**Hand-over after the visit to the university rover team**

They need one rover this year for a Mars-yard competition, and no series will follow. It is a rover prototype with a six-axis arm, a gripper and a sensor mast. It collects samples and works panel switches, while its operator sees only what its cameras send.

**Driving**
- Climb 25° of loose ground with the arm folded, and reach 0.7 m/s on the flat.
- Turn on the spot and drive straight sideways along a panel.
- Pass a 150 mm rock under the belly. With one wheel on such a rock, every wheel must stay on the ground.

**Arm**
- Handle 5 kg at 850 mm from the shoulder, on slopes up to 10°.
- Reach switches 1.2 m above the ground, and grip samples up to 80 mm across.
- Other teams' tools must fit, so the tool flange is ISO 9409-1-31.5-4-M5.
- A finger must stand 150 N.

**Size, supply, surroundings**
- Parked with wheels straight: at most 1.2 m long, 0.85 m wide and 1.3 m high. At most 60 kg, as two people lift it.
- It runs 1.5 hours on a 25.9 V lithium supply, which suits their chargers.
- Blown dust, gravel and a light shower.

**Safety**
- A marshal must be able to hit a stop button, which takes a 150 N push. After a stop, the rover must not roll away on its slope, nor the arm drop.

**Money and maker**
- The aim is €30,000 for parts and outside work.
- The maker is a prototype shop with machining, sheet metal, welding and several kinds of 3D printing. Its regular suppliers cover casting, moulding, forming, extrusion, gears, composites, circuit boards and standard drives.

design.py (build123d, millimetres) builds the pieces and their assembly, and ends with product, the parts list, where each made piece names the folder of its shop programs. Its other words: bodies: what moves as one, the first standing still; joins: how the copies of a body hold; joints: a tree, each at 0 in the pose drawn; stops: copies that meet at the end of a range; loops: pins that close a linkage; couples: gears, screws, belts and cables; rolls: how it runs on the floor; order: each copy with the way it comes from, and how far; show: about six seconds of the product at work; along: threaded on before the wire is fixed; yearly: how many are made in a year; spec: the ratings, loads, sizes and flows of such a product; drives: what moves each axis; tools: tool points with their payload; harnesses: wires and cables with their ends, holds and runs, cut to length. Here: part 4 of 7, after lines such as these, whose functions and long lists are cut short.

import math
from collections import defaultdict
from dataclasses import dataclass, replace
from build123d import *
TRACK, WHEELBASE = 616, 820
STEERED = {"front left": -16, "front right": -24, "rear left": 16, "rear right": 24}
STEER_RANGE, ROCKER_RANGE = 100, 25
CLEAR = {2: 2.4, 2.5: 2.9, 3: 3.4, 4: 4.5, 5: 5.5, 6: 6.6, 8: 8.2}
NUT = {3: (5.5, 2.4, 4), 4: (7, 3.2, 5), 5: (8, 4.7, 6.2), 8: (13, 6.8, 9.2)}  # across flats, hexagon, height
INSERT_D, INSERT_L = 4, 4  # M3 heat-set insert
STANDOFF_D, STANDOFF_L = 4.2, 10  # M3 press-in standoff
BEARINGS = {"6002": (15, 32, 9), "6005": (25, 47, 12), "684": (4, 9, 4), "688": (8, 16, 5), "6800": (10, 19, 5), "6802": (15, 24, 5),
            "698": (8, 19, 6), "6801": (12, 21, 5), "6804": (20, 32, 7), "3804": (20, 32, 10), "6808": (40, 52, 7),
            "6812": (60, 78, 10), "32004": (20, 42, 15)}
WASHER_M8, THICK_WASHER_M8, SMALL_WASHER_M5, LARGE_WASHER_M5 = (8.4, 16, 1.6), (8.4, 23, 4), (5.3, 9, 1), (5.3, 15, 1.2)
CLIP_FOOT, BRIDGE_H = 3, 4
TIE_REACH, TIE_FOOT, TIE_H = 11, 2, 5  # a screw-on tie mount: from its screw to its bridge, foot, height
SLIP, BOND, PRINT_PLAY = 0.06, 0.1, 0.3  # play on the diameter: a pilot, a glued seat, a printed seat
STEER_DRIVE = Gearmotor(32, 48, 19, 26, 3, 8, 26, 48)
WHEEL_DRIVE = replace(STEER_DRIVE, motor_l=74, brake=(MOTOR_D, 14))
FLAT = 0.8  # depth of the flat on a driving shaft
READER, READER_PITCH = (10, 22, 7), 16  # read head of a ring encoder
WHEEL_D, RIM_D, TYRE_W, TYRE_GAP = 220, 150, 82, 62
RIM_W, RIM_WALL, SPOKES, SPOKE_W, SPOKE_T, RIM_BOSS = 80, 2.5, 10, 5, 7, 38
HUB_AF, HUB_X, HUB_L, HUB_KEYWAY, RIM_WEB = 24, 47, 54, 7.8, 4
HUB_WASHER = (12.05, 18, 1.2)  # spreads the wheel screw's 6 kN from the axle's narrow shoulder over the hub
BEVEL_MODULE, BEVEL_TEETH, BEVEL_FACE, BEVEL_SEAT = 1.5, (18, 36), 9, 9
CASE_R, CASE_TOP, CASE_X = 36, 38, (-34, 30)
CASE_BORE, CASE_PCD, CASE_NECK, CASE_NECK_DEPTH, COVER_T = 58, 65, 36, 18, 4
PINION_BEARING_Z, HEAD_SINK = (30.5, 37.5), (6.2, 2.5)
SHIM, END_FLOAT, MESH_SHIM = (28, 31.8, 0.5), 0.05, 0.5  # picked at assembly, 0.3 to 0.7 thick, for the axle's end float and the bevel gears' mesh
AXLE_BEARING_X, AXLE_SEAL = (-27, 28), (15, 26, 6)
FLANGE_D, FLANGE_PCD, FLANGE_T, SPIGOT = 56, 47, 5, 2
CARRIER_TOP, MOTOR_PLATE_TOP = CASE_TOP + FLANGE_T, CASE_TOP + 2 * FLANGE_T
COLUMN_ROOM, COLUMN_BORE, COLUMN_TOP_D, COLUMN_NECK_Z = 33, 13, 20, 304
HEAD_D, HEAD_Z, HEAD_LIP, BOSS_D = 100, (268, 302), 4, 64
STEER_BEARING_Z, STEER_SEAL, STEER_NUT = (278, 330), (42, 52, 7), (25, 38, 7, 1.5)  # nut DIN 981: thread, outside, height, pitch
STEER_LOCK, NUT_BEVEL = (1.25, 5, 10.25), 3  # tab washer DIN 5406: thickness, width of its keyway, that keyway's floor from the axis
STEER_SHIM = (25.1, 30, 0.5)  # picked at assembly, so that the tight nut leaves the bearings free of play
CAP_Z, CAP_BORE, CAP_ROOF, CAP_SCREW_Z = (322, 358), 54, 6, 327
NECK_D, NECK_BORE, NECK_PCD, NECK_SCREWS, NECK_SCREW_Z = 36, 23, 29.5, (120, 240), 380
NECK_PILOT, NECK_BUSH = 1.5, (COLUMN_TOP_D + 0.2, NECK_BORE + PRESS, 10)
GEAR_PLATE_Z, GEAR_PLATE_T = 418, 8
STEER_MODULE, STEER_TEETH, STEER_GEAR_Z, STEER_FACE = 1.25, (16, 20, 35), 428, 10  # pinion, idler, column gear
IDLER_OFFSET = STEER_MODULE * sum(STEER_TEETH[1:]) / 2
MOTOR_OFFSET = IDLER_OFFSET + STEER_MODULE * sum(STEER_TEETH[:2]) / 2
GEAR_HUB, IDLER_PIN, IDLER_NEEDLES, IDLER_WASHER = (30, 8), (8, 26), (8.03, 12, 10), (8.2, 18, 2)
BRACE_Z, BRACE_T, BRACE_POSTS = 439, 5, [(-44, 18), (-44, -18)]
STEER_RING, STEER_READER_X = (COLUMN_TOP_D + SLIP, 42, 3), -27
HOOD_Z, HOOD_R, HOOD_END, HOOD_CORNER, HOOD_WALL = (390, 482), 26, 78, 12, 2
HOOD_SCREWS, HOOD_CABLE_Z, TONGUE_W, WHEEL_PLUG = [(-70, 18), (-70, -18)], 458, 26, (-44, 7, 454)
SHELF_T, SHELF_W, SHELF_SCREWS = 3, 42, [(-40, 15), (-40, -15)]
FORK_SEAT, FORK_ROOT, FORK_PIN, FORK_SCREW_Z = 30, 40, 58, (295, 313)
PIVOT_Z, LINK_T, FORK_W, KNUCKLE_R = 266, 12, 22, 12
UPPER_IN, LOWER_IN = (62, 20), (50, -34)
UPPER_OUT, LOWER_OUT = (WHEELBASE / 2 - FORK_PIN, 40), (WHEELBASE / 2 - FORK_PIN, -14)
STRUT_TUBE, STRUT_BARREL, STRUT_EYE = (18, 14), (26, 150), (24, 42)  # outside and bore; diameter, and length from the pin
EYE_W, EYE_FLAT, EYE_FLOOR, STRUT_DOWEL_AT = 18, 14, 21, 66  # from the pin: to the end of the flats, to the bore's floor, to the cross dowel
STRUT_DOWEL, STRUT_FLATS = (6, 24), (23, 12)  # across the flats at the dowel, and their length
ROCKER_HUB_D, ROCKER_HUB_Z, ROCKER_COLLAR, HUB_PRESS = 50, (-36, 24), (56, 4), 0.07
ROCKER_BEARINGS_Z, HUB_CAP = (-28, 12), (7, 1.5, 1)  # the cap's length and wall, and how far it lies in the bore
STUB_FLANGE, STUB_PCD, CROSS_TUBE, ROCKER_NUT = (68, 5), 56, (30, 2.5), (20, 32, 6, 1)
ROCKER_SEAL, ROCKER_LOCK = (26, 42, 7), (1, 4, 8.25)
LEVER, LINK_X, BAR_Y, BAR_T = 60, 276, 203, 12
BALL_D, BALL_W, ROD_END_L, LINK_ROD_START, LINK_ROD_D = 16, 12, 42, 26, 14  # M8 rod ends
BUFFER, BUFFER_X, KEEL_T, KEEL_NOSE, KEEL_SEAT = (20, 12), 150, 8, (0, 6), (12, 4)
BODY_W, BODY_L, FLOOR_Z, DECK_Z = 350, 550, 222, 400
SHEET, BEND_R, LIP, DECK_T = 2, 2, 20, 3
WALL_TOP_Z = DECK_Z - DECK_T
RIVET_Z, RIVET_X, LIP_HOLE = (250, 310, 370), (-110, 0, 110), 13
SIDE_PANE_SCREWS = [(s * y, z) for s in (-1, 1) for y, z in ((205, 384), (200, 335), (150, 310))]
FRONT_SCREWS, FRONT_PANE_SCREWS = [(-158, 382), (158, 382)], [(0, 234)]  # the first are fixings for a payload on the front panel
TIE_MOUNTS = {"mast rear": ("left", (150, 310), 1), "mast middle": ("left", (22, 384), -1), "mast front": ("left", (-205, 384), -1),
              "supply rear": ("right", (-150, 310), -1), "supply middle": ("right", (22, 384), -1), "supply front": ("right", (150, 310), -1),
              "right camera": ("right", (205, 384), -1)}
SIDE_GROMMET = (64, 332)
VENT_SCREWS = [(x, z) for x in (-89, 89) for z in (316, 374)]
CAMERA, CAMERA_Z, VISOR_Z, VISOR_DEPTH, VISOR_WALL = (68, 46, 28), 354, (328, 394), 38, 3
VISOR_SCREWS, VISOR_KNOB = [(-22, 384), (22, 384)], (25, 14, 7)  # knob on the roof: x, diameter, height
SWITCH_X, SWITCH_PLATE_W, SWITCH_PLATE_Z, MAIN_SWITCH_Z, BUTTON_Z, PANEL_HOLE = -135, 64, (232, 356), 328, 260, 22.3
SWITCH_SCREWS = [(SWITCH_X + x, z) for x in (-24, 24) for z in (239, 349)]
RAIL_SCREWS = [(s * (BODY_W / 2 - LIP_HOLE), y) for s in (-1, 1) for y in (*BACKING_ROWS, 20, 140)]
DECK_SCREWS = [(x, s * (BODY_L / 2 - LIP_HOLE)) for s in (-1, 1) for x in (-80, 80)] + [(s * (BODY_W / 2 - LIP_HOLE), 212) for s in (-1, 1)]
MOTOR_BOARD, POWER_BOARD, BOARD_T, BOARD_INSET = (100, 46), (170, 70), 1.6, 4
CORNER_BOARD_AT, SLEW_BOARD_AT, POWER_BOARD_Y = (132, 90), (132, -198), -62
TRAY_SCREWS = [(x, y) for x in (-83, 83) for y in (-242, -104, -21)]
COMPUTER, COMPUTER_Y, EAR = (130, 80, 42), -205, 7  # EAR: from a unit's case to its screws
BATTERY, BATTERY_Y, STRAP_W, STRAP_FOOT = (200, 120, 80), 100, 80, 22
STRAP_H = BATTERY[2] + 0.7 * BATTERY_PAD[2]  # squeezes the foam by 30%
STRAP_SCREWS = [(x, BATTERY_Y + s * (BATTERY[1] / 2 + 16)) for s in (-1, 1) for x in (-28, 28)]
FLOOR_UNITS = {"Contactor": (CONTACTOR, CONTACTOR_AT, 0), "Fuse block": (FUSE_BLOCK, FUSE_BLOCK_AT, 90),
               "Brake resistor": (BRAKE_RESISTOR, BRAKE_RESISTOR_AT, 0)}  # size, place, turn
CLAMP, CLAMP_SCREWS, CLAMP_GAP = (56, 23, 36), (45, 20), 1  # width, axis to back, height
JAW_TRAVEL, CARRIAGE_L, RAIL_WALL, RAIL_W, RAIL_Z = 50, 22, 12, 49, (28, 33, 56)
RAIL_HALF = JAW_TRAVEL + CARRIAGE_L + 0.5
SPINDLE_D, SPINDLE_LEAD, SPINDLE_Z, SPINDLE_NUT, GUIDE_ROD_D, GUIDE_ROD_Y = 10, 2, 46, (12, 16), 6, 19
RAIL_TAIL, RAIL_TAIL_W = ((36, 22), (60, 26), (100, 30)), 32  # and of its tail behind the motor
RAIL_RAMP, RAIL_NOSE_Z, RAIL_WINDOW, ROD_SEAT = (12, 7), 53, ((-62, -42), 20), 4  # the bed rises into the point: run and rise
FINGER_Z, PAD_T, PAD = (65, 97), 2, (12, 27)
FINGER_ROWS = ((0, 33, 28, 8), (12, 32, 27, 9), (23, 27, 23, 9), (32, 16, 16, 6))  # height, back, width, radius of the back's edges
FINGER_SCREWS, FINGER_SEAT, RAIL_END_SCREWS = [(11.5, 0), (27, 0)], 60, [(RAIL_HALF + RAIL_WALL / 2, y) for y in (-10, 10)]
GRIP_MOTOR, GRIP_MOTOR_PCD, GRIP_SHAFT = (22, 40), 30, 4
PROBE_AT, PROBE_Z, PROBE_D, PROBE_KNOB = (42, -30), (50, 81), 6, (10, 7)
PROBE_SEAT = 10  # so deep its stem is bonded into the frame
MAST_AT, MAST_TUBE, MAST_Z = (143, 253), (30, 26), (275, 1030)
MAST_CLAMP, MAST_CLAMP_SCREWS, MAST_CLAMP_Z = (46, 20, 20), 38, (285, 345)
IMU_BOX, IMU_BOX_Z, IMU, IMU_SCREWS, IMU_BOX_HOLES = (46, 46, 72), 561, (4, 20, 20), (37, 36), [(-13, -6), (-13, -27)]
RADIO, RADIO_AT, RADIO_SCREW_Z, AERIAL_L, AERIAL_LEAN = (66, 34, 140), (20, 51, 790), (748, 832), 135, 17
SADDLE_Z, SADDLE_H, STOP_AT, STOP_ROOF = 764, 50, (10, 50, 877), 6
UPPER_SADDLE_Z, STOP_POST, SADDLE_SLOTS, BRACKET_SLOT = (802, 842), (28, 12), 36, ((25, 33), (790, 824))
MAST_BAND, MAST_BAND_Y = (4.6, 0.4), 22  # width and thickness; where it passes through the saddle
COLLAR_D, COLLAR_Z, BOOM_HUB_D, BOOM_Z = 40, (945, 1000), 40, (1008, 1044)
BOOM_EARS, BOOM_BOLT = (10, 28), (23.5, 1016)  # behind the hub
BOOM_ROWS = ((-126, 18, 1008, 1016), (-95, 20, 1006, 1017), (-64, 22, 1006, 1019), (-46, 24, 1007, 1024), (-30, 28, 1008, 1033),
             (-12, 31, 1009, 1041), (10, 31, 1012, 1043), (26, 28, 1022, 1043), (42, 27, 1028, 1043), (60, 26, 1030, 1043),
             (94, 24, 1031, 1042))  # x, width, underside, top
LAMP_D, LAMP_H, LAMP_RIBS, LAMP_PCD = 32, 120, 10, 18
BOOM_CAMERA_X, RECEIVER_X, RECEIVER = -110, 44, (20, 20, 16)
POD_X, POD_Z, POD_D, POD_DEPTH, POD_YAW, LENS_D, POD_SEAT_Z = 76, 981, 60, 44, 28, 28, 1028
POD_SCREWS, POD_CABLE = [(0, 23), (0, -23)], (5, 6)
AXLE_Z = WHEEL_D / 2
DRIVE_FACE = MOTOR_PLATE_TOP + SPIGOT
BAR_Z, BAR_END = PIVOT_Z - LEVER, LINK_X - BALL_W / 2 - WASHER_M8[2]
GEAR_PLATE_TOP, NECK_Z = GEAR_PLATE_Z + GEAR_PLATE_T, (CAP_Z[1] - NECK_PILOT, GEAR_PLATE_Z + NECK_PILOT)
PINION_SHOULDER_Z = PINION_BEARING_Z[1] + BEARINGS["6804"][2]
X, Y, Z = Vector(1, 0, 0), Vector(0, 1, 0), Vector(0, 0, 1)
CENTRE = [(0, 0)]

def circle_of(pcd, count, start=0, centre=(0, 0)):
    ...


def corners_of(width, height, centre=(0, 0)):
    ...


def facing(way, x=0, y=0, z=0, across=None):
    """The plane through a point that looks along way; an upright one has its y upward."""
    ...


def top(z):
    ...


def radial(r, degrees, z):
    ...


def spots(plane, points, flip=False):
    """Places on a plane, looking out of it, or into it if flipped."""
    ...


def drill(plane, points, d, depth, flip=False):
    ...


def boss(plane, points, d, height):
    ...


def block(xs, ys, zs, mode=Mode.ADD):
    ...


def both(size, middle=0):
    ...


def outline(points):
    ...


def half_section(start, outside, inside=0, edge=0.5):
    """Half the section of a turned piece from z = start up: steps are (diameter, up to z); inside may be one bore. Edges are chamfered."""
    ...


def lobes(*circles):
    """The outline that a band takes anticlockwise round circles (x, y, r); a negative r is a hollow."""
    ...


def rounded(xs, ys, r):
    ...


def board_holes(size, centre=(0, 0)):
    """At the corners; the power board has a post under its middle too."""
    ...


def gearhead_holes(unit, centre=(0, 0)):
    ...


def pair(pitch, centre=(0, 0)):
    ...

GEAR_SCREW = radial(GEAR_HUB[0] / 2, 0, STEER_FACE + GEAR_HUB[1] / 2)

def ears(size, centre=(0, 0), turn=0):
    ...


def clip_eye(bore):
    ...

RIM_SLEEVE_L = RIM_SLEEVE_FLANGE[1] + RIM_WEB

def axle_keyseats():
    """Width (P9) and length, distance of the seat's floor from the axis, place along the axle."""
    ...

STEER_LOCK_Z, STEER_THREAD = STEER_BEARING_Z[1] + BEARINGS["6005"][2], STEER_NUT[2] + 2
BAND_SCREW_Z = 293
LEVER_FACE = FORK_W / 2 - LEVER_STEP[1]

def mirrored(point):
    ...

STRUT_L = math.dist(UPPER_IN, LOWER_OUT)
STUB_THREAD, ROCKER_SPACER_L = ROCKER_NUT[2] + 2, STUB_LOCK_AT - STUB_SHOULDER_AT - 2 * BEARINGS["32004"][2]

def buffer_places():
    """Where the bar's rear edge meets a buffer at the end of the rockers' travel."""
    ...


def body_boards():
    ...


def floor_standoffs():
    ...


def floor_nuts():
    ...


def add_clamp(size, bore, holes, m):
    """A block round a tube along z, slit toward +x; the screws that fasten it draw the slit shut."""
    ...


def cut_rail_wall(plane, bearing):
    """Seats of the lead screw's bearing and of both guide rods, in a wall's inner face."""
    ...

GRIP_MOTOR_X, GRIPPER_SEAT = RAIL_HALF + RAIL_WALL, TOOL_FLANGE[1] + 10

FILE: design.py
def make_rail_end():
    """Stands on the frame's tail, closes the rail and carries the motor."""
    _, bed, crown = RAIL_Z
    rod, foot = (GUIDE_ROD_Y, SPINDLE_Z, RAIL_W / 2 - GUIDE_ROD_Y), (RAIL_TAIL_W / 2 - 2, bed + 2, 2)
    half = [foot, rod, (8, crown - 6, 6)]
    with BuildPart() as part:
        extrude(facing(X, RAIL_HALF) * lobes(*half, *[(-y, z, r) for y, z, r in half[::-1]]), RAIL_WALL)
        cut_rail_wall(facing(-X, RAIL_HALF, 0, SPINDLE_Z), "688")
        drill(facing(X, GRIP_MOTOR_X, 0, SPINDLE_Z), CENTRE, 12, RAIL_WALL)
        drill(facing(X, GRIP_MOTOR_X, 0, SPINDLE_Z), pair(GRIP_MOTOR_PCD), INSERT_D, 5.5)
        drill(top(bed), RAIL_END_SCREWS, INSERT_D, 5.5, flip=True)
    return part.part


NUT_X = 0.5 + CARRIAGE_L / 2


def make_carriage():
    """Drops over a lead nut and slides on both rods; its flange carries a finger, and its heel clears the rail's point."""
    low, high, (length, side), (run, rise), end = RAIL_Z[1] + 2, RAIL_Z[2] + 1, SPINDLE_NUT, RAIL_RAMP, 0.5 + CARRIAGE_L
    with BuildPart() as part:
        extrude(Plane.XZ * outline([(0.5, low), (end + 2 - run, low), (end, low + rise - 1), (end, high), (0.5, high)]), RAIL_W / 2, both=True)
        extrude(top(high) * finger_section(0.5, FINGER_ROWS[0][1] + 0.5, RAIL_W, 10), FINGER_Z[0] - high)
        block(both(length + PRINT_PLAY, NUT_X), both(side + PRINT_PLAY), (low, SPINDLE_Z + side / 2 + PRINT_PLAY), Mode.SUBTRACT)
        block(both(CARRIAGE_L, NUT_X), both(SPINDLE_D + 1), (low, SPINDLE_Z + SPINDLE_D / 2 + 1), Mode.SUBTRACT)
        drill(facing(-X, 0, 0, SPINDLE_Z), pair(2 * GUIDE_ROD_Y), GUIDE_ROD_D + PRINT_PLAY, CARRIAGE_L + 1)
        drill(top(FINGER_Z[0]), FINGER_SCREWS, CLEAR[3], FINGER_Z[0] - FINGER_SEAT)
        drill(top(FINGER_SEAT), FINGER_SCREWS, 6.5, FINGER_SEAT - SPINDLE_Z)
    return part.part


def finger_section(face, back, width, r):
    y = width / 2
    return lobes((back - r, r - y, r), (back - r, y - r, r), (face + 1, y - 1, 1), (face + 1, 1 - y, 1))


def make_finger():
    """Flat toward its fellow, and rounded over the back to its tip; it is screwed on from below."""
    root = FINGER_Z[0]
    with BuildPart() as part:
        loft([top(root + z) * finger_section(PAD_T, *row) for z, *row in FINGER_ROWS])
        drill(top(root), FINGER_SCREWS, INSERT_D, 6.5, flip=True)
    return part.part


def make_finger_pad():
    with BuildPart() as part:
        extrude(rounded(both(PAD[0]), both(PAD[1]), 2), PAD_T)
    return part.part


def make_switch_probe():
    """A stylus beside the jaws. It stays behind the fingertips, out of a grasp's way, and leads them once the hand is tipped 35 degrees."""
    length = PROBE_Z[1] - PROBE_Z[0]
    with BuildPart() as part:
        revolve(half_section(-PROBE_SEAT, [(PROBE_D, length - PROBE_KNOB[1]), (PROBE_KNOB[0], length)], edge=1.5), Axis.Z)
    return part.part


# ---------------------------------------------------------------- mast
def make_mast_clamp():
    with BuildPart() as part:
        add_clamp(MAST_CLAMP, MAST_TUBE[0], pair(MAST_CLAMP_SCREWS), 4)
    return part.part


def add_sensor_box_half():
    width, depth, height = IMU_BOX
    extrude(rounded(both(width), both(depth), 4), height / 2, both=True)
    block((-width, CLAMP_GAP / 2), both(depth), both(height), Mode.SUBTRACT)
    Cylinder(MAST_TUBE[0] / 2, height, mode=Mode.SUBTRACT)
    block((0, width / 2 - 2.5), both(26), both(height - 24), Mode.SUBTRACT)


def make_sensor_box():
    with BuildPart() as part:
        add_sensor_box_half()
        drill(facing(-X, CLAMP_GAP / 2), corners_of(*IMU_SCREWS), INSERT_D, 8)
        drill(facing(X, IMU_BOX[0] / 2), CENTRE, 9, 3)
        drill(facing(Y, y=IMU_BOX[1] / 2), IMU_BOX_HOLES, 5.5, 6)
    return part.part


def make_sensor_box_lid():
    face = facing(X, IMU_BOX[0] / 2)
    with BuildPart() as part:
        add_sensor_box_half()
        drill(face, corners_of(*IMU_SCREWS), CLEAR[3], IMU_BOX[0])
        drill(face, corners_of(*IMU_SCREWS), 6.2, IMU_BOX[0] / 2 - 6.5)
    return part.part


RADIO_BACK = RADIO_AT[1] - RADIO[1] / 2


def band_outline(grown):
    r = MAST_TUBE[0] / 2
    return lobes((0, 0, r + grown), (r - 3, MAST_BAND_Y - 3, 3 + grown), (3 - r, MAST_BAND_Y - 3, 3 + grown))


def make_mast_band():
    width, thickness = MAST_BAND
    with BuildPart() as part:
        extrude(band_outline(thickness), width / 2, both=True)
        extrude(band_outline(0), width / 2, both=True, mode=Mode.SUBTRACT)
    return part.part


def make_radio_bracket():
    """Its saddle is bonded to the back of the mast and strapped to it through two slots; its plate carries the radio, its post and roof the stop button."""
    x, y, roof = STOP_AT
    with BuildPart() as part:
        block((-15, 22), (7, RADIO_BACK), both(SADDLE_H, SADDLE_Z))
        block((x - 14, RADIO_AT[0] + 18), (RADIO_BACK - 5, RADIO_BACK), (SADDLE_Z - SADDLE_H / 2, RADIO_SCREW_Z[1] + 10))
        block(both(STOP_POST[0], x), (RADIO_BACK - STOP_POST[1], RADIO_BACK), (SADDLE_Z, roof))
        for z in both(SADDLE_SLOTS, SADDLE_Z):
            block((-15, 22), (0, MAST_BAND_Y + 2), both(MAST_BAND[0] + 0.6, z), Mode.SUBTRACT)
            extrude(top(z) * band_outline(0), MAST_BAND[0], both=True)
        block(both(2 * MAST_TUBE[0]), (-MAST_TUBE[0], 7), both(SADDLE_H, SADDLE_Z), Mode.SUBTRACT)
        extrude(facing(-Y, y=RADIO_BACK) * rounded(*BRACKET_SLOT, 2), 5, mode=Mode.SUBTRACT)
        extrude(top(roof) * rounded(both(STOP_POST[0], x), (RADIO_BACK - 5, y + 14), 2), -STOP_ROOF)
        drill(top(roof), CENTRE, MAST_TUBE[0] + BOND, roof)
        drill(top(roof), [(x, y)], 16.3, STOP_ROOF)
        drill(facing(-Y, y=RADIO_BACK - 5), [(RADIO_AT[0] + 10, z) for z in RADIO_SCREW_Z], CLEAR[4], 5)
    return part.part


def make_upper_saddle():
    """Bonded between mast and radio bracket, close under the stop button."""
    with BuildPart() as part:
        block((-8, 18), (7, RADIO_BACK - STOP_POST[1]), UPPER_SADDLE_Z)
        drill(top(UPPER_SADDLE_Z[1]), CENTRE, MAST_TUBE[0] + BOND, UPPER_SADDLE_Z[1])
    return part.part

def make_cable_collar():
    """Black sleeve under the boom, where the head's cables are gathered."""
    with BuildPart() as part:
        outside = [(COLLAR_D - 5, COLLAR_Z[0] + 10), (COLLAR_D, COLLAR_Z[1] - 10), (COLLAR_D - 5, COLLAR_Z[1])]
        revolve(half_section(COLLAR_Z[0], outside, MAST_TUBE[0] + PRINT_PLAY, 1), Axis.Z)
    return part.part


BOOM_CAMERA_Z = 1005


def make_boom():
    """The orange head of the mast: a long thin arm for the ground camera, a short high one for the pod."""
    low, high = BOOM_Z
    with BuildPart() as part:
        loft([facing(X, x) * rounded(both(width), (under, over), 3) for x, width, under, over in BOOM_ROWS], ruled=True)
        boss(top(low), CENTRE, BOOM_HUB_D, high - low)
        boss(top(POD_SEAT_Z), [(POD_X, 0)], 18, high + 2 - POD_SEAT_Z)
        boss(top(high - 6), [(RECEIVER_X, 0)], 16, 16)
        boss(top(BOOM_CAMERA_Z), [(BOOM_CAMERA_X, 0)], 11, 15)
        block(both(BOOM_EARS[0]), (0, BOOM_EARS[1]), (low, 2 * BOOM_BOLT[1] - low))
        drill(top(MAST_Z[1]), CENTRE, MAST_TUBE[0], 40)
        block(both(CLAMP_GAP), (0, BOOM_EARS[1]), (low - 2, MAST_Z[1]), Mode.SUBTRACT)
        drill(facing(X, BOOM_EARS[0] / 2), [BOOM_BOLT], CLEAR[3], BOOM_EARS[0])
        drill(top(high + 2), pair(LAMP_PCD) + [(POD_X, 0), (BOOM_CAMERA_X, 0)], CLEAR[3], 50)
        drill(top(MAST_Z[1]), pair(LAMP_PCD), 6.2, 4, flip=True)
        drill(top(high), CENTRE, BOOM_HUB_D - 4, 5, flip=True)
    return part.part


def make_camera_pod():
    """A drop-shaped shell that hangs from the boom: y is up, the lens looks along z."""
    neck, half = POD_SEAT_Z - POD_Z, POD_DEPTH / 2
    with BuildPart() as part:
        extrude(lobes((0, 0, POD_D / 2), (14, neck - 12, 12), (-14, neck - 12, 12)), half, both=True)
        fillet(part.edges().group_by(Axis.Z)[-1], 10)
        extrude(top(-half) * lobes((0, 0, POD_D / 2 - 5), (12, neck - 16, 7), (-12, neck - 16, 7)), POD_DEPTH - 3, mode=Mode.SUBTRACT)
        boss(top(-half), POD_SCREWS, 9, POD_DEPTH - 3)
        drill(top(half), CENTRE, LENS_D + PRINT_PLAY, 3)
        drill(top(-half), POD_SCREWS, INSERT_D, 8, flip=True)
        drill(facing(Y, y=neck), CENTRE, INSERT_D, 8)
        drill(facing(-X, -POD_D / 2, *POD_CABLE), CENTRE, 10, 9)
    return part.part


def make_pod_lid():
    neck = POD_SEAT_Z - POD_Z
    with BuildPart() as part:
        extrude(lobes((0, 0, POD_D / 2), (14, neck - 12, 12), (-14, neck - 12, 12)), 2)
        drill(top(2), POD_SCREWS, CLEAR[3], 2)
    return part.part


def make_pod_gland():
    with BuildPart() as part:
        revolve(half_section(-5, [(10, 0), (18, 12), (13, 17)], 4, 1), Axis.Z)
    return part.part


# ---------------------------------------------------------------- where the copies go, and in what order
PLACES, BODIES, JOINS, JOINTS, COUPLES, DRIVES, SCREWS = defaultdict(list), defaultdict(list), [], [], [], [], {}
HERE, OVER, CLIPS, MOUNTS, AFTER_WIRING = Location(), Rot(180, 0, 0), {}, {}, []


def xyz(vector):
    return [round(v, 4) for v in vector]


def point(frame, *p):
    return xyz((frame * Pos(*p)).position)


def direction(frame, way):
    return xyz((frame * Pos(Vector(way).normalized())).position - frame.position)


def screw(kind, m, length):
    """Class 10.9; where it has no lock nut, a screw in metal goes in with medium threadlocker."""
    name = f"{kind} screw M{m}x{length}"
    SCREWS[name] = {"bought": f"{dict(Cap='ISO4762', Button='ISO7380', Set='ISO4026', Countersunk='ISO10642')[kind]} M{m}x{length}", "finish": "zinc steel"}
    return name


class Bench:
    """A sub-assembly: its frame in the product, the body that it moves with, and its steps. detour: further moves on each piece's way out."""

    def __init__(self, name, frame, body, steps=None, detour=()):
        self.name, self.frame, self.body, self.steps, self.detour = name, frame, body, [] if steps is None else steps, detour

    def reached_by(self, *detour):
        return Bench(self.name, self.frame, self.body, self.steps, detour)

    def aside(self, name, place=HERE, body=None):
        return Bench(f"{self.name}: {name}", self.frame * place, body or self.body)

    def once_wired(self):
        """For what closes round the wires once they are laid: clips, split grommets, bushes, caps and lids."""
        return Bench(self.name, self.frame, self.body, AFTER_WIRING)

    def at(self, place=HERE, body=None):
        return Bench(self.name, self.frame * (place.location if isinstance(place, Plane) else place), body or self.body, self.steps, self.detour)

    def copy(self, piece, place=HERE, **joins):
        PLACES[piece].append(self.at(place).frame)
        name = f"{piece}-{len(PLACES[piece])}"
        BODIES[self.body].append(name)
        JOINS.extend([name, other, how] for how, other in joins.items())
        return name

    def step(self, names, way, travel):
        way = direction(self.frame, way)
        move = {"path": [xyz(Vector(way) * travel), *map(xyz, self.detour)]} if self.detour else {"from": way, "travel": travel}
        self.steps.append({"put": list(names), **(move if self.steps or self.steps is AFTER_WIRING else {})})

    def put(self, piece, place=HERE, way=Z, travel=60, **joins):
        """One copy; it comes from way, in its own axes."""
        name = self.copy(piece, place, **joins)
        self.at(place).step([name], way, travel)
        return name

    def each(self, piece, places, way=Z, travel=20, **joins):
        names = [self.copy(piece, place, **joins) for place in places]
        self.at(places[0]).step(names, way, travel)
        return names

    def screws(self, kind, m, length, plane, points=CENTRE, flip=False):
        return self.each(screw(kind, m, length), spots(plane, points, flip), travel=length + 5)

    def bolts(self, kind, m, length, plane, points, grip):
        self.screws(kind, m, length, plane, points)
        for place in spots(plane.offset(-grip), points, True):
            self.put(f"Lock nut M{m}", place, travel=25)

    def clip(self, name, bore, plane, length=8):
        """A cable clip, wrapped round the laid harness, and its screw; the eye lies toward the plane's x."""
        frame, wired = self.at(plane).frame, self.once_wired()
        copy = wired.put(f"Cable clip {bore}", plane, travel=20)
        CLIPS[name] = {"by": copy, "after": copy, "at": point(frame, *clip_eye(bore)), "along": direction(frame, Y)}
        wired.screws("Button", 3, length, plane.offset(CLIP_FOOT))

    def mount(self, group, way, travel):
        self.steps.append({"group": group.name, "steps": group.steps})
        self.step([f"@{group.name}"], way, travel)

    def bearing(self, number, place, seat, inner_body, travel=40, how="press"):
        """Sets a bearing into its seat, and gives the inner ring."""
        rings = [self.copy(f"Bearing {number} outer ring", place, **{how: seat}), self.at(body=inner_body).copy(f"Bearing {number} inner ring", place)]
        self.at(place).step(rings, Z, travel)
        return rings[1]

    def joint(self, moves, span=None, kind="hinge", way=Z, **more):
        """A joint through this frame's origin; it has the name of the body that it moves."""
        JOINTS.append({"name": moves, "type": kind, "on": self.body, "moves": moves, "at": point(self.frame, 0, 0, 0),
                       "axis": direction(self.frame, way), **({"range": list(span)} if span else {}), **more})


def pressed_on(shaft, *rings):
    # Shaft seats are k6, or h6 where a nut sets the bearings (columns, stubs) and at the rotors' rear bearings;
    JOINS.extend([ring, shaft, "press"] for ring in rings)


def drive(joint, by, rated, peak, speed, brake=False):
    DRIVES.append({"joint": joint, "by": by, "rated": rated, "peak": peak, "speed": speed, "brake": brake})


def put_gearmotor(bench, use, turning, travel=40, socket=0, turned=0):
    head, motor = bench.copy(f"{use} gearhead"), bench.copy(f"{use} motor", Rot(0, 0, socket))
    shaft = bench.at(body=turning).copy(f"{use} gearhead shaft", Rot(0, 0, turned))
    bench.step([head, motor, shaft], -Z, travel)
    bench.joint(turning)
    return [head, shaft]


CORNERS = {name: (1 if "left" in name else -1, 1 if "rear" in name else -1) for name in STEERED}
ALONG_AXLE = facing(X, across=Z)


def corner_frame(name):
    """On the floor under the column, x outboard."""
    side, end = CORNERS[name]
    return Pos(side * TRACK / 2, end * WHEELBASE / 2) * Rot(0, 0, 90 - 90 * side)


def leg_frame(name):
    return corner_frame(name) * Pos(0, 0, AXLE_Z) * Rot(0, 0, STEERED[name])


def build_leg(name):
    """Axle, bevel gears, wheel motor and column."""
    steering, wheels, pinion = f"{name} steering", f"{name} wheels", f"{name} wheel motor"
    leg = Bench(f"{name} corner", leg_frame(name), steering)
    leg.joint(wheels, way=X * CORNERS[name][0])
    case = leg.put("Drive housing")
    leg.put("Shim", facing(X, AXLE_BEARING_X[0] - SHIM[2]), travel=70)
    rings = [leg.bearing("6002", facing(X, AXLE_BEARING_X[0]), case, wheels, 70)]
    shaft = leg.aside("axle", ALONG_AXLE.location, wheels)
    axle = shaft.put("Axle")
    (_, floor, z), *wheel_keys = axle_keyseats()
    shaft.put("Gear key", radial(floor, 0, z), press=axle)
    wheel = shaft.put("Bevel wheel", travel=110)
    leg.mount(shaft, X, 150)
    lid = leg.aside("cover", facing(X).location)
    cover, seat = lid.put("Drive cover"), facing(-Z, z=AXLE_BEARING_X[1] + BEARINGS["6002"][2])
    lid.put("Shim", seat.offset(-SHIM[2] - END_FLOAT))
    rings.append(lid.bearing("6002", seat, cover, wheels))
    leg.mount(lid, X, 90)
    pressed_on(axle, *rings)
    leg.screws("Cap", 3, 10, facing(X, CASE_X[1] + COVER_T), circle_of(CASE_PCD, 6))
    leg.put("Axle seal", facing(X, CASE_X[0]), -Z, 90, press=case)
    leg.put("Axle seal", facing(-X, AXLE_BEARING_X[1] + BEARINGS["6002"][2] + AXLE_SEAL[2] + 1), -Z, 90, press=cover)
    for side in (1, -1):
        leg.at(facing(X * side), wheels).put("Hub washer", top(HUB_X - HUB_WASHER[2]))
    leg.at(ALONG_AXLE, wheels).each("Wheel key", [radial(floor, 0, z).location for _, floor, z in wheel_keys], press=axle)
    leg.put("Mesh shim", top(CASE_TOP))
    cartridge = leg.aside("pinion")
    carrier = cartridge.put("Pinion carrier")
    rings = [cartridge.bearing("6804", top(z), carrier, pinion) for z in PINION_BEARING_Z]
    small = cartridge.at(body=pinion).put("Bevel pinion", way=-Z)
    pressed_on(small, *rings)
    leg.mount(cartridge, Z, 40)
    power = leg.aside("motor")
    power.put("Motor plate")
    gearmotor = put_gearmotor(power.at(Pos(0, 0, DRIVE_FACE) * OVER), "Wheel", pinion)
    power.screws("Button", 3, 8, top(PINION_SHOULDER_Z + HEAD_SINK[1]), gearhead_holes(WHEEL_DRIVE), True)
    leg.mount(power, Z, 40)
    COUPLES.append({"follows": pinion, "drive": wheels, "ratio": CORNERS[name][0] * BEVEL_TEETH[1] / BEVEL_TEETH[0], "between": [small, wheel]})
    drive(wheels, gearmotor, 11, 13.5, 432, brake=True)
    column = leg.put("Column", Pos(0, 0, -AXLE_Z), travel=145)
    for hole in circle_of(FLANGE_PCD, 4, 45):
        leg.reached_by(Vector(direction(leg.frame, hole)) * 30).screws("Cap", 4, 22, top(MOTOR_PLATE_TOP + FLANGE_T), [hole])
    return leg, column


def build_steering_head(corner, name, column):
    side, end = CORNERS[name]
    head = corner.aside("head")
    turned = head.at(Rot(0, 0, -90 * side * end))
    housing = turned.put("Steering housing")
    low = head.bearing("6808", facing(-Z, z=STEER_BEARING_Z[0] + BEARINGS["6808"][2]), housing, f"{name} steering")
    high = head.bearing("6005", top(STEER_BEARING_Z[1]), housing, f"{name} steering")
    head.put("Column seal", top(HEAD_Z[0]), -Z, press=housing)
    turned.put("Fork", top(PIVOT_Z), X)
    turned.screws("Cap", 6, 20, facing(X, FORK_ROOT), [(0, z) for z in FORK_SCREW_Z])
    for angle, turn in ((90, HERE), (270, OVER)):
        turned.put("Bumper band", Pos(0, 0, sum(HEAD_Z) / 2) * turn, Y)
        turned.screws("Cap", 3, 20, radial(BOSS_D / 2 + 14, angle, BAND_SCREW_Z))
    head.put("Motor foot")
    head.put("Motor shelf", top(CAP_Z[0]))
    head.screws("Cap", 3, 30, top(CAP_Z[0] + SHELF_T), SHELF_SCREWS)
    steered = corner.at(Rot(0, 0, STEERED[name]), f"{name} steering")
    steered.put("Column shim", top(STEER_BEARING_Z[1] - STEER_SHIM[2]), travel=130)
    corner.mount(head, Z, 230)
    pressed_on(column, low, high)
    steered.put("Column tab washer", top(STEER_LOCK_Z), travel=130)
    steered.put("Column nut", top(STEER_LOCK_Z + STEER_LOCK[0]), travel=130)


def build_steering_gear(corner, name):
    steering, idler, pinion, plate_top = f"{name} steering", f"{name} steering idler", f"{name} steering motor", top(GEAR_PLATE_TOP)
    angle, (few, some, many) = STEERED[name], STEER_TEETH
    idler_turn, pinion_turn = 180 - angle * many / some, (180 + angle * many) / few
    corner.joint(steering, (-STEER_RANGE - angle, STEER_RANGE - angle))
    corner.at(Pos(-IDLER_OFFSET, 0)).joint(idler)
    tower = corner.aside("steering gear")
    neck = tower.put("Neck")
    tower.put("Neck bush", top(NECK_Z[1] - NECK_BUSH[2]), press=neck)
    for turn in NECK_SCREWS:
        tower.screws("Button", 4, 6, radial(NECK_D / 2, turn, NECK_SCREW_Z))
    tower.put("Bearing cap", way=-Z)
    tower.screws("Button", 3, 8, top(CAP_Z[1] - CAP_ROOF + 2), circle_of(NECK_PCD, 4, 45), True)
    shell = tower.aside("skirt", Pos(0, 0, GEAR_PLATE_Z))
    skirt = shell.put("Cover skirt")
    shell.each("Insert", spots(top(0), HOOD_SCREWS), press=skirt)
    tower.mount(shell, Z, 40)
    plate = tower.put("Gear plate", Pos(0, 0, GEAR_PLATE_TOP) * OVER, -Z)
    tower.screws("Button", 3, 12, plate_top, circle_of(NECK_PCD, 4, 45))
    pin = tower.put("Idler pin", Pos(-IDLER_OFFSET, 0, GEAR_PLATE_Z), press=plate)
    seat = tower.at(Pos(-MOTOR_OFFSET, 0, GEAR_PLATE_Z))
    gearmotor = put_gearmotor(seat, "Steering", pinion, 130, 90 * math.prod(CORNERS[name]), pinion_turn)
    tower.screws("Button", 3, 12, plate_top, gearhead_holes(STEER_DRIVE, (-MOTOR_OFFSET, 0)))
    JOINS.append([seat.bearing("698", top(SPIGOT), plate, pinion), gearmotor[1], "glue"])  # a sliding fit: the gearhead bears no pressing
    corner.mount(tower, Z, 150)
    for turn in range(45, 360, 90):
        corner.screws("Button", 3, 12, radial(BOSS_D / 2, turn, CAP_SCREW_Z))
    hub = corner.at(Pos(0, 0, STEER_GEAR_Z) * Rot(0, 0, angle), steering)
    large = hub.put("Column gear")
    hub.screws("Set", 4, 6, GEAR_SCREW.offset((COLUMN_TOP_D - GEAR_HUB[0]) / 2 - FLAT + 6))
    corner.put("Idler washer", Pos(-IDLER_OFFSET, 0, GEAR_PLATE_TOP))
    wheel = corner.aside("idler", Pos(-IDLER_OFFSET, 0, STEER_GEAR_Z) * Rot(0, 0, idler_turn), idler)
    middle = wheel.put("Steering idler")
    wheel.put("Needle bearing", press=middle)
    corner.mount(wheel, Z, 40)
    corner.each("Brace post", spots(plate_top, BRACE_POSTS))
    bridge = corner.aside("brace", Pos(0, 0, BRACE_Z))
    brace = bridge.put("Gear brace", press=pin)
    ring = bridge.bearing("6801", Pos(-MOTOR_OFFSET, 0), brace, pinion)
    small = bridge.at(body=pinion).put("Steering pinion", Pos(-MOTOR_OFFSET, 0, STEER_GEAR_Z - BRACE_Z) * Rot(0, 0, pinion_turn), -Z, glue=gearmotor[1])
    pressed_on(small, ring)
    reader = facing(Z, STEER_READER_X, 0, BRACE_T, Y)
    bridge.put("Steering read head", reader)
    bridge.screws("Button", 3, 12, reader.offset(READER[2]), pair(READER_PITCH))
    corner.mount(bridge, Z, 20)
    corner.screws("Cap", 4, 25, top(BRACE_Z + BRACE_T), BRACE_POSTS)
    hub.put("Steering encoder ring", top(STEER_FACE + GEAR_HUB[1]), glue=large)
    corner.once_wired().put("Small grommet", facing(-X, -HOOD_END, 0, HOOD_CABLE_Z), travel=10, snap=skirt)
    COUPLES.append({"follows": idler, "drive": steering, "ratio": -many / some, "between": [middle, large]})
    COUPLES.append({"follows": pinion, "drive": idler, "ratio": -some / few, "between": [small, middle]})
    drive(steering, gearmotor, 16, 24, 100)


def shut_hood(rover, name):
    corner = rover.at(corner_frame(name), f"{name.split()[1]} rocker")
    corner.put("Cover hood", top(GEAR_PLATE_Z), travel=70)
    corner.screws("Cap", 3, 16, top(GEAR_PLATE_TOP + 4), HOOD_SCREWS)


def build_corner(name):
    leg, column = build_leg(name)
    corner = Bench(leg.name, corner_frame(name), f"{name.split()[1]} rocker", leg.steps)
    build_steering_head(corner, name, column)
    build_steering_gear(corner, name)
    for side in (1, -1):
        end = leg.at(facing(X * side, across=Z), f"{name} wheels")
        wheel, middle = end.aside("outer wheel" if side > 0 else "inner wheel"), (TYRE_GAP + TYRE_W) / 2
        rim = wheel.put("Rim", Pos(0, 0, middle + RIM_W / 2) * OVER)
        wheel.put("Rim sleeve", top(HUB_X + HUB_L), -Z, 80, glue=rim)
        wheel.put("Wheel hub", top(HUB_X), -Z, 80, glue=rim)
        wheel.put("Tyre", top(middle), travel=100, glue=rim)
        end.mount(wheel, Z, 100)
        seat = top(HUB_X + HUB_L + RIM_SLEEVE_L)
        end.put("Wheel washer", seat)
        end.screws("Button", 5, 20, seat.offset(LARGE_WASHER_M5[2]))
    return corner


def rocker_frame(side):
    """On the pivot, in the plane of the links: y up, z outboard."""
    return facing(X * side, side * TRACK / 2, 0, PIVOT_Z).location


def reaching(start, end, z):
    return Pos(*start, z) * Rot(0, 0, math.degrees(math.atan2(end[1] - start[1], end[0] - start[0])))


def build_rocker(rover, hand, side, stub):
    body, outer = f"{hand} rocker", top(FORK_W / 2)
    pivot = rover.at(rocker_frame(side))
    pivot.joint(body, both(2 * ROCKER_RANGE), way=Z * side)
    truss = pivot.aside(body, body=body)
    bracket, inner = truss.put("Rocker bracket"), ROCKER_BEARINGS_Z[0] + BEARINGS["32004"][2]
    hub = truss.put("Rocker hub", way=-Z, press=bracket)
    rings = [truss.bearing("32004", facing(-Z, z=inner), hub, "body")]
    truss.at(body="body").put("Rocker spacer", top(inner))
    rings.append(truss.bearing("32004", top(inner + ROCKER_SPACER_L), hub, "body"))
    truss.put("Rocker seal", top(ROCKER_HUB_Z[0]), -Z, press=hub)
    for number, way in enumerate((tuple, mirrored), 1):
        truss.put("Lower link", reaching(way(LOWER_IN), way(LOWER_OUT), -LINK_T / 2), X)
        truss.bolts("Button", 8, 35, outer, [way(LOWER_IN)], FORK_W)
        truss.put("Upper link", reaching(way(UPPER_IN), way(UPPER_OUT), -LINK_T / 2), X)
        strut = truss.aside(f"strut {number}", reaching(way(UPPER_IN), way(LOWER_OUT), (FORK_W + EYE_W) / 2) * ALONG_AXLE.location)
        tube = strut.put("Strut tube", top(EYE_FLOOR))
        strut.put("Strut eye", way=-Z, glue=tube)
        barrel = strut.put("Strut", facing(-Z, z=STRUT_L), -Z, STRUT_BARREL[1], glue=tube)
        strut.put("Strut dowel", facing(X, -STRUT_DOWEL[1] / 2, 0, STRUT_L - STRUT_DOWEL_AT), travel=30, press=barrel)
        truss.mount(strut, Z, 40)
        truss.bolts("Button", 8, 50, outer.offset(EYE_W), [way(UPPER_IN)], FORK_W + EYE_W)
    pivot.mount(truss, Z, 80)
    pivot.put("Rocker tab washer", top(ROCKER_BEARINGS_Z[1]))
    pivot.put("Rocker nut", top(ROCKER_BEARINGS_Z[1] + ROCKER_LOCK[0]))
    pressed_on(stub, *rings)
    rocker = pivot.at(body=body)
    rocker.put("Hub cap", top(ROCKER_HUB_Z[1] - HUB_CAP[2]), press=hub)
    return rocker


def hang_corner(rocker, name):
    side, end = CORNERS[name]
    way = tuple if side * end > 0 else mirrored
    rocker.mount(build_corner(name), X * side * end, 200)
    rocker.bolts("Button", 8, 35, top(FORK_W / 2), [way(UPPER_OUT)], FORK_W)
    rocker.bolts("Button", 8, 50, top(FORK_W / 2 + EYE_W), [way(LOWER_OUT)], FORK_W + EYE_W)


LOOPS = []


def build_differential(rover, rockers):
    pin, width = rover.at(Pos(0, BAR_Y, BAR_Z)), BEARINGS["3804"][2]
    pin.joint("differential")
    pivot = rover.put("Bar pivot", facing(-Z, 0, BAR_Y, FLOOR_Z - KEEL_T))
    bar = pin.aside("differential bar", OVER, "differential")
    pressed_on(pivot, bar.bearing("3804", top(-width / 2), bar.put("Differential bar", top(-BAR_T / 2)), "body"))
    pin.mount(bar, -Z, 40)
    pin.put("Bar washer", facing(-Z, z=-width / 2))
    rover.put("Bar washer", Pos(0, BAR_Y, FLOOR_Z + SHEET))
    head = BAR_Z - width / 2 - THICK_WASHER_M8[2]
    rover.bolts("Button", 8, 45, facing(-Z, 0, BAR_Y, head), CENTRE, FLOOR_Z + SHEET + THICK_WASHER_M8[2] - head)
    for (hand, rocker), side in zip(rockers.items(), (1, -1)):
        ball = rover.at(Pos(side * LINK_X, 0, BAR_Z), rocker.body)
        ball.joint(f"{hand} link", kind="ball", way=Y)
        LOOPS.append({"between": [f"{hand} link", "differential"], "type": "ball", "at": [side * LINK_X, BAR_Y, BAR_Z], "axis": [1, 0, 0]})
        link = ball.aside(f"{hand} link", body=f"{hand} link")
        link.put("Link rod", facing(Y, y=LINK_ROD_START))
        for out, y, body in ((-Y, 0, rocker.body), (Y, BAR_Y, "differential")):
            link.put("Jam nut", facing(out, y=y - out.Y * LINK_ROD_START))
            place = facing(X, y=y, across=-out)
            link.step([link.copy("Rod end", place), link.at(body=body).copy("Rod end ball", place)], out, 40)
        rocker.put("Ball spacer", Pos(0, -LEVER, -FORK_W / 2) * OVER, Y)
        tip = pin.at(facing(X * side, side * BAR_END), "differential")
        tip.put("Washer M8", travel=15)
        ball.mount(link, -Z, 40)
        rocker.bolts("Button", 8, 50, top(LEVER_FACE), [(0, -LEVER)], LEVER_FACE + (TRACK + BALL_W) / 2 - LINK_X)
        tip.screws("Button", 8, 30, top(WASHER_M8[2] + BALL_W))


WALLS = {"front": facing(-Y, y=-BODY_L / 2), "left": facing(X, BODY_W / 2), "right": facing(-X, -BODY_W / 2)}
BOARD_Z = FLOOR_Z + STANDOFF_L
POWER_BOARD_Z = BOARD_Z + STANDOFF_L


def build_shell(rover):
    """Tub, keel, crossmember, end panels and what is pressed into them; gives the two stub shafts."""
    tub, lips = rover.put("Tub"), top(WALL_TOP_Z - SHEET)
    rover.each("Clinch nut", spots(lips, RAIL_SCREWS + DECK_SCREWS[4:], True) + spots(top(FLOOR_Z), floor_nuts(), True), press=tub)
    rover.each("Standoff", spots(top(FLOOR_Z), floor_standoffs()), -Z, press=tub)
    under, stub_screws = FLOOR_Z - KEEL_T, circle_of(STUB_PCD, 4, 45, (0, PIVOT_Z))
    for wall in (WALLS["left"], WALLS["right"]):
        rover.each("Clinch nut M5", spots(wall.offset(-SHEET), stub_screws, True), press=tub)
    rover.put("Keel", top(under), -Z)
    rover.bolts("Button", 5, 20, facing(-Z, *KEEL_NOSE, under), CENTRE, KEEL_T + SHEET)
    for at in buffer_places():
        rover.put("Buffer", facing(-Z, *at, under))
        rover.bolts("Button", 8, 35, facing(-Z, *at, under - BUFFER[1]), CENTRE, BUFFER[1] + KEEL_T + SHEET)
    tube = rover.put("Crossmember", facing(X, SHEET - BODY_W / 2, 0, PIVOT_Z), X, BODY_L)
    stubs = []
    for wall in (WALLS["left"], WALLS["right"]):
        stubs.append(rover.put("Stub shaft", wall.location * Pos(0, PIVOT_Z), glue=tube))
        rover.screws("Button", 5, 12, wall.offset(STUB_FLANGE[1]), stub_screws)
    for piece, turn in (("Front panel", 0), ("Rear panel", 180)):
        end = rover.at(Rot(0, 0, turn) * Pos(0, -BODY_L / 2))
        pan = end.aside(piece.lower())
        panel = pan.put(piece)
        pan.each("Clinch nut", spots(lips, [(x, LIP_HOLE) for x, _ in DECK_SCREWS[:2]], True), press=panel)
        nuts = SWITCH_SCREWS + FRONT_SCREWS if piece == "Front panel" else VENT_SCREWS
        pan.each("Clinch nut M3", spots(facing(-Y, y=SHEET), nuts, True), travel=8, press=panel)
        end.mount(pan, -Y, 40)
        end.each("Rivet", spots(top(FLOOR_Z), [(x, LIP_HOLE) for x in RIVET_X], True), stake=panel)
        for side in (-1, 1):
            end.each("Rivet", spots(facing(X * side, side * BODY_W / 2, LIP_HOLE), [(0, z) for z in RIVET_Z]), stake=panel)
    return stubs


def build_electrics(rover):
    floor = top(FLOOR_Z + SHEET)
    for at in body_boards().values():
        side = rover.reached_by(X * math.copysign(40, -at[0]))
        side.put("Motor board", Pos(*at, BOARD_Z) * Rot(0, 0, math.copysign(90, at[0])), travel=30)
        side.each(screw("Cap", 3, 8), spots(top(BOARD_Z + BOARD_T), board_holes(MOTOR_BOARD[::-1], at)), travel=40)
    for piece, (size, at, turn) in FLOOR_UNITS.items():
        rover.put(piece, Pos(*at, FLOOR_Z + SHEET) * Rot(0, 0, turn), travel=200)
        rover.screws("Button", 4, 8, floor.offset(3), ears(size, at, turn))
    shelf = rover.aside("tray")
    tray = shelf.put("Tray", top(BOARD_Z))
    shelf.each("Standoff", spots(top(BOARD_Z), board_holes(POWER_BOARD, (0, POWER_BOARD_Y))), -Z, press=tray)
    shelf.each("Clinch nut", spots(top(BOARD_Z), ears(COMPUTER, (0, COMPUTER_Y)), True), press=tray)
    shelf.put("Power board", Pos(0, POWER_BOARD_Y, POWER_BOARD_Z))
    shelf.screws("Cap", 3, 8, top(POWER_BOARD_Z + BOARD_T), board_holes(POWER_BOARD, (0, POWER_BOARD_Y)))
    shelf.put("Computer", Pos(0, COMPUTER_Y, BOARD_Z + SHEET))
    shelf.screws("Button", 4, 8, top(BOARD_Z + SHEET + 3), ears(COMPUTER, (0, COMPUTER_Y)))
    rover.mount(shelf, Z, 200)
    rover.screws("Cap", 3, 8, top(BOARD_Z + SHEET), TRAY_SCREWS)
    rover.put("Battery", Pos(0, BATTERY_Y, FLOOR_Z + SHEET), travel=200)
    hat = rover.aside("battery strap", Pos(0, BATTERY_Y, FLOOR_Z + SHEET))
    hat.put("Battery pad", top(STRAP_H), -Z, glue=hat.put("Battery strap"))
    rover.mount(hat, Z, 200)
    rover.screws("Button", 4, 8, floor.offset(SHEET), STRAP_SCREWS)


def bolt_pane(wall, side, points, outside=0):
    """Through what lies outside, the wall and its pane; some of the bolts carry a tie mount too."""
    mounts = {at: (name, up) for name, (where, at, up) in TIE_MOUNTS.items() if where == side}
    for at in points:
        grip = outside + 2 * SHEET
        if at in mounts:
            name, up = mounts[at]
            place = facing(-Z, *at, -2 * SHEET, Y * up)
            MOUNTS[name] = wall.put("Tie mount", place, travel=30), wall.at(place).frame
            grip += TIE_FOOT
        wall.bolts("Button", 3, min(length for length in (10, 12, 16) if length > grip + NUT[3][2]), top(outside), [at], grip)


def build_windows(rover):
    for name, plane in WALLS.items():
        wall = rover.at(plane)
        if name == "front":
            wall.reached_by(Z * 180).put("Front pane", top(-2 * SHEET), -Z, 22, glue="Front panel-1")
            bolt_pane(wall, name, FRONT_PANE_SCREWS)
        else:
            pane = wall.put("Side pane", top(-2 * SHEET), -Z, 30)
            bolt_pane(wall, name, SIDE_PANE_SCREWS)
            wall.once_wired().each("Small grommet", spots(top(-SHEET), [SIDE_GROMMET, mirrored(SIDE_GROMMET)]), travel=10, snap=pane)
        wall.put("Camera visor")
        bolt_pane(wall, name, VISOR_SCREWS, VISOR_WALL)
        wall.put("Body camera", Pos(0, CAMERA_Z, VISOR_WALL))
        for side in (-1, 1):
            wall.screws("Button", 3, 8, facing(X * side, side * (CAMERA[0] / 2 + VISOR_WALL), CAMERA_Z, VISOR_WALL + CAMERA[2] / 2))
    front = rover.at(WALLS["front"])
    front.screws("Button", 3, 6, top(0), FRONT_SCREWS)
    front.put("Switch plate")
    front.screws("Button", 3, 8, top(SHEET), SWITCH_SCREWS)
    for piece, z in (("Main switch", MAIN_SWITCH_Z), ("Start button", BUTTON_Z)):
        front.put(piece, Pos(SWITCH_X, z, SHEET))
        front.put("Panel nut M22", Pos(SWITCH_X, z, -SHEET) * OVER, travel=32)
    rear = rover.at(facing(Y, y=BODY_L / 2))
    rear.put("Vent filter", glue="Rear panel-1")
    rear.put("Vent hood")
    rear.screws("Button", 3, 8, top(VISOR_WALL), VENT_SCREWS)
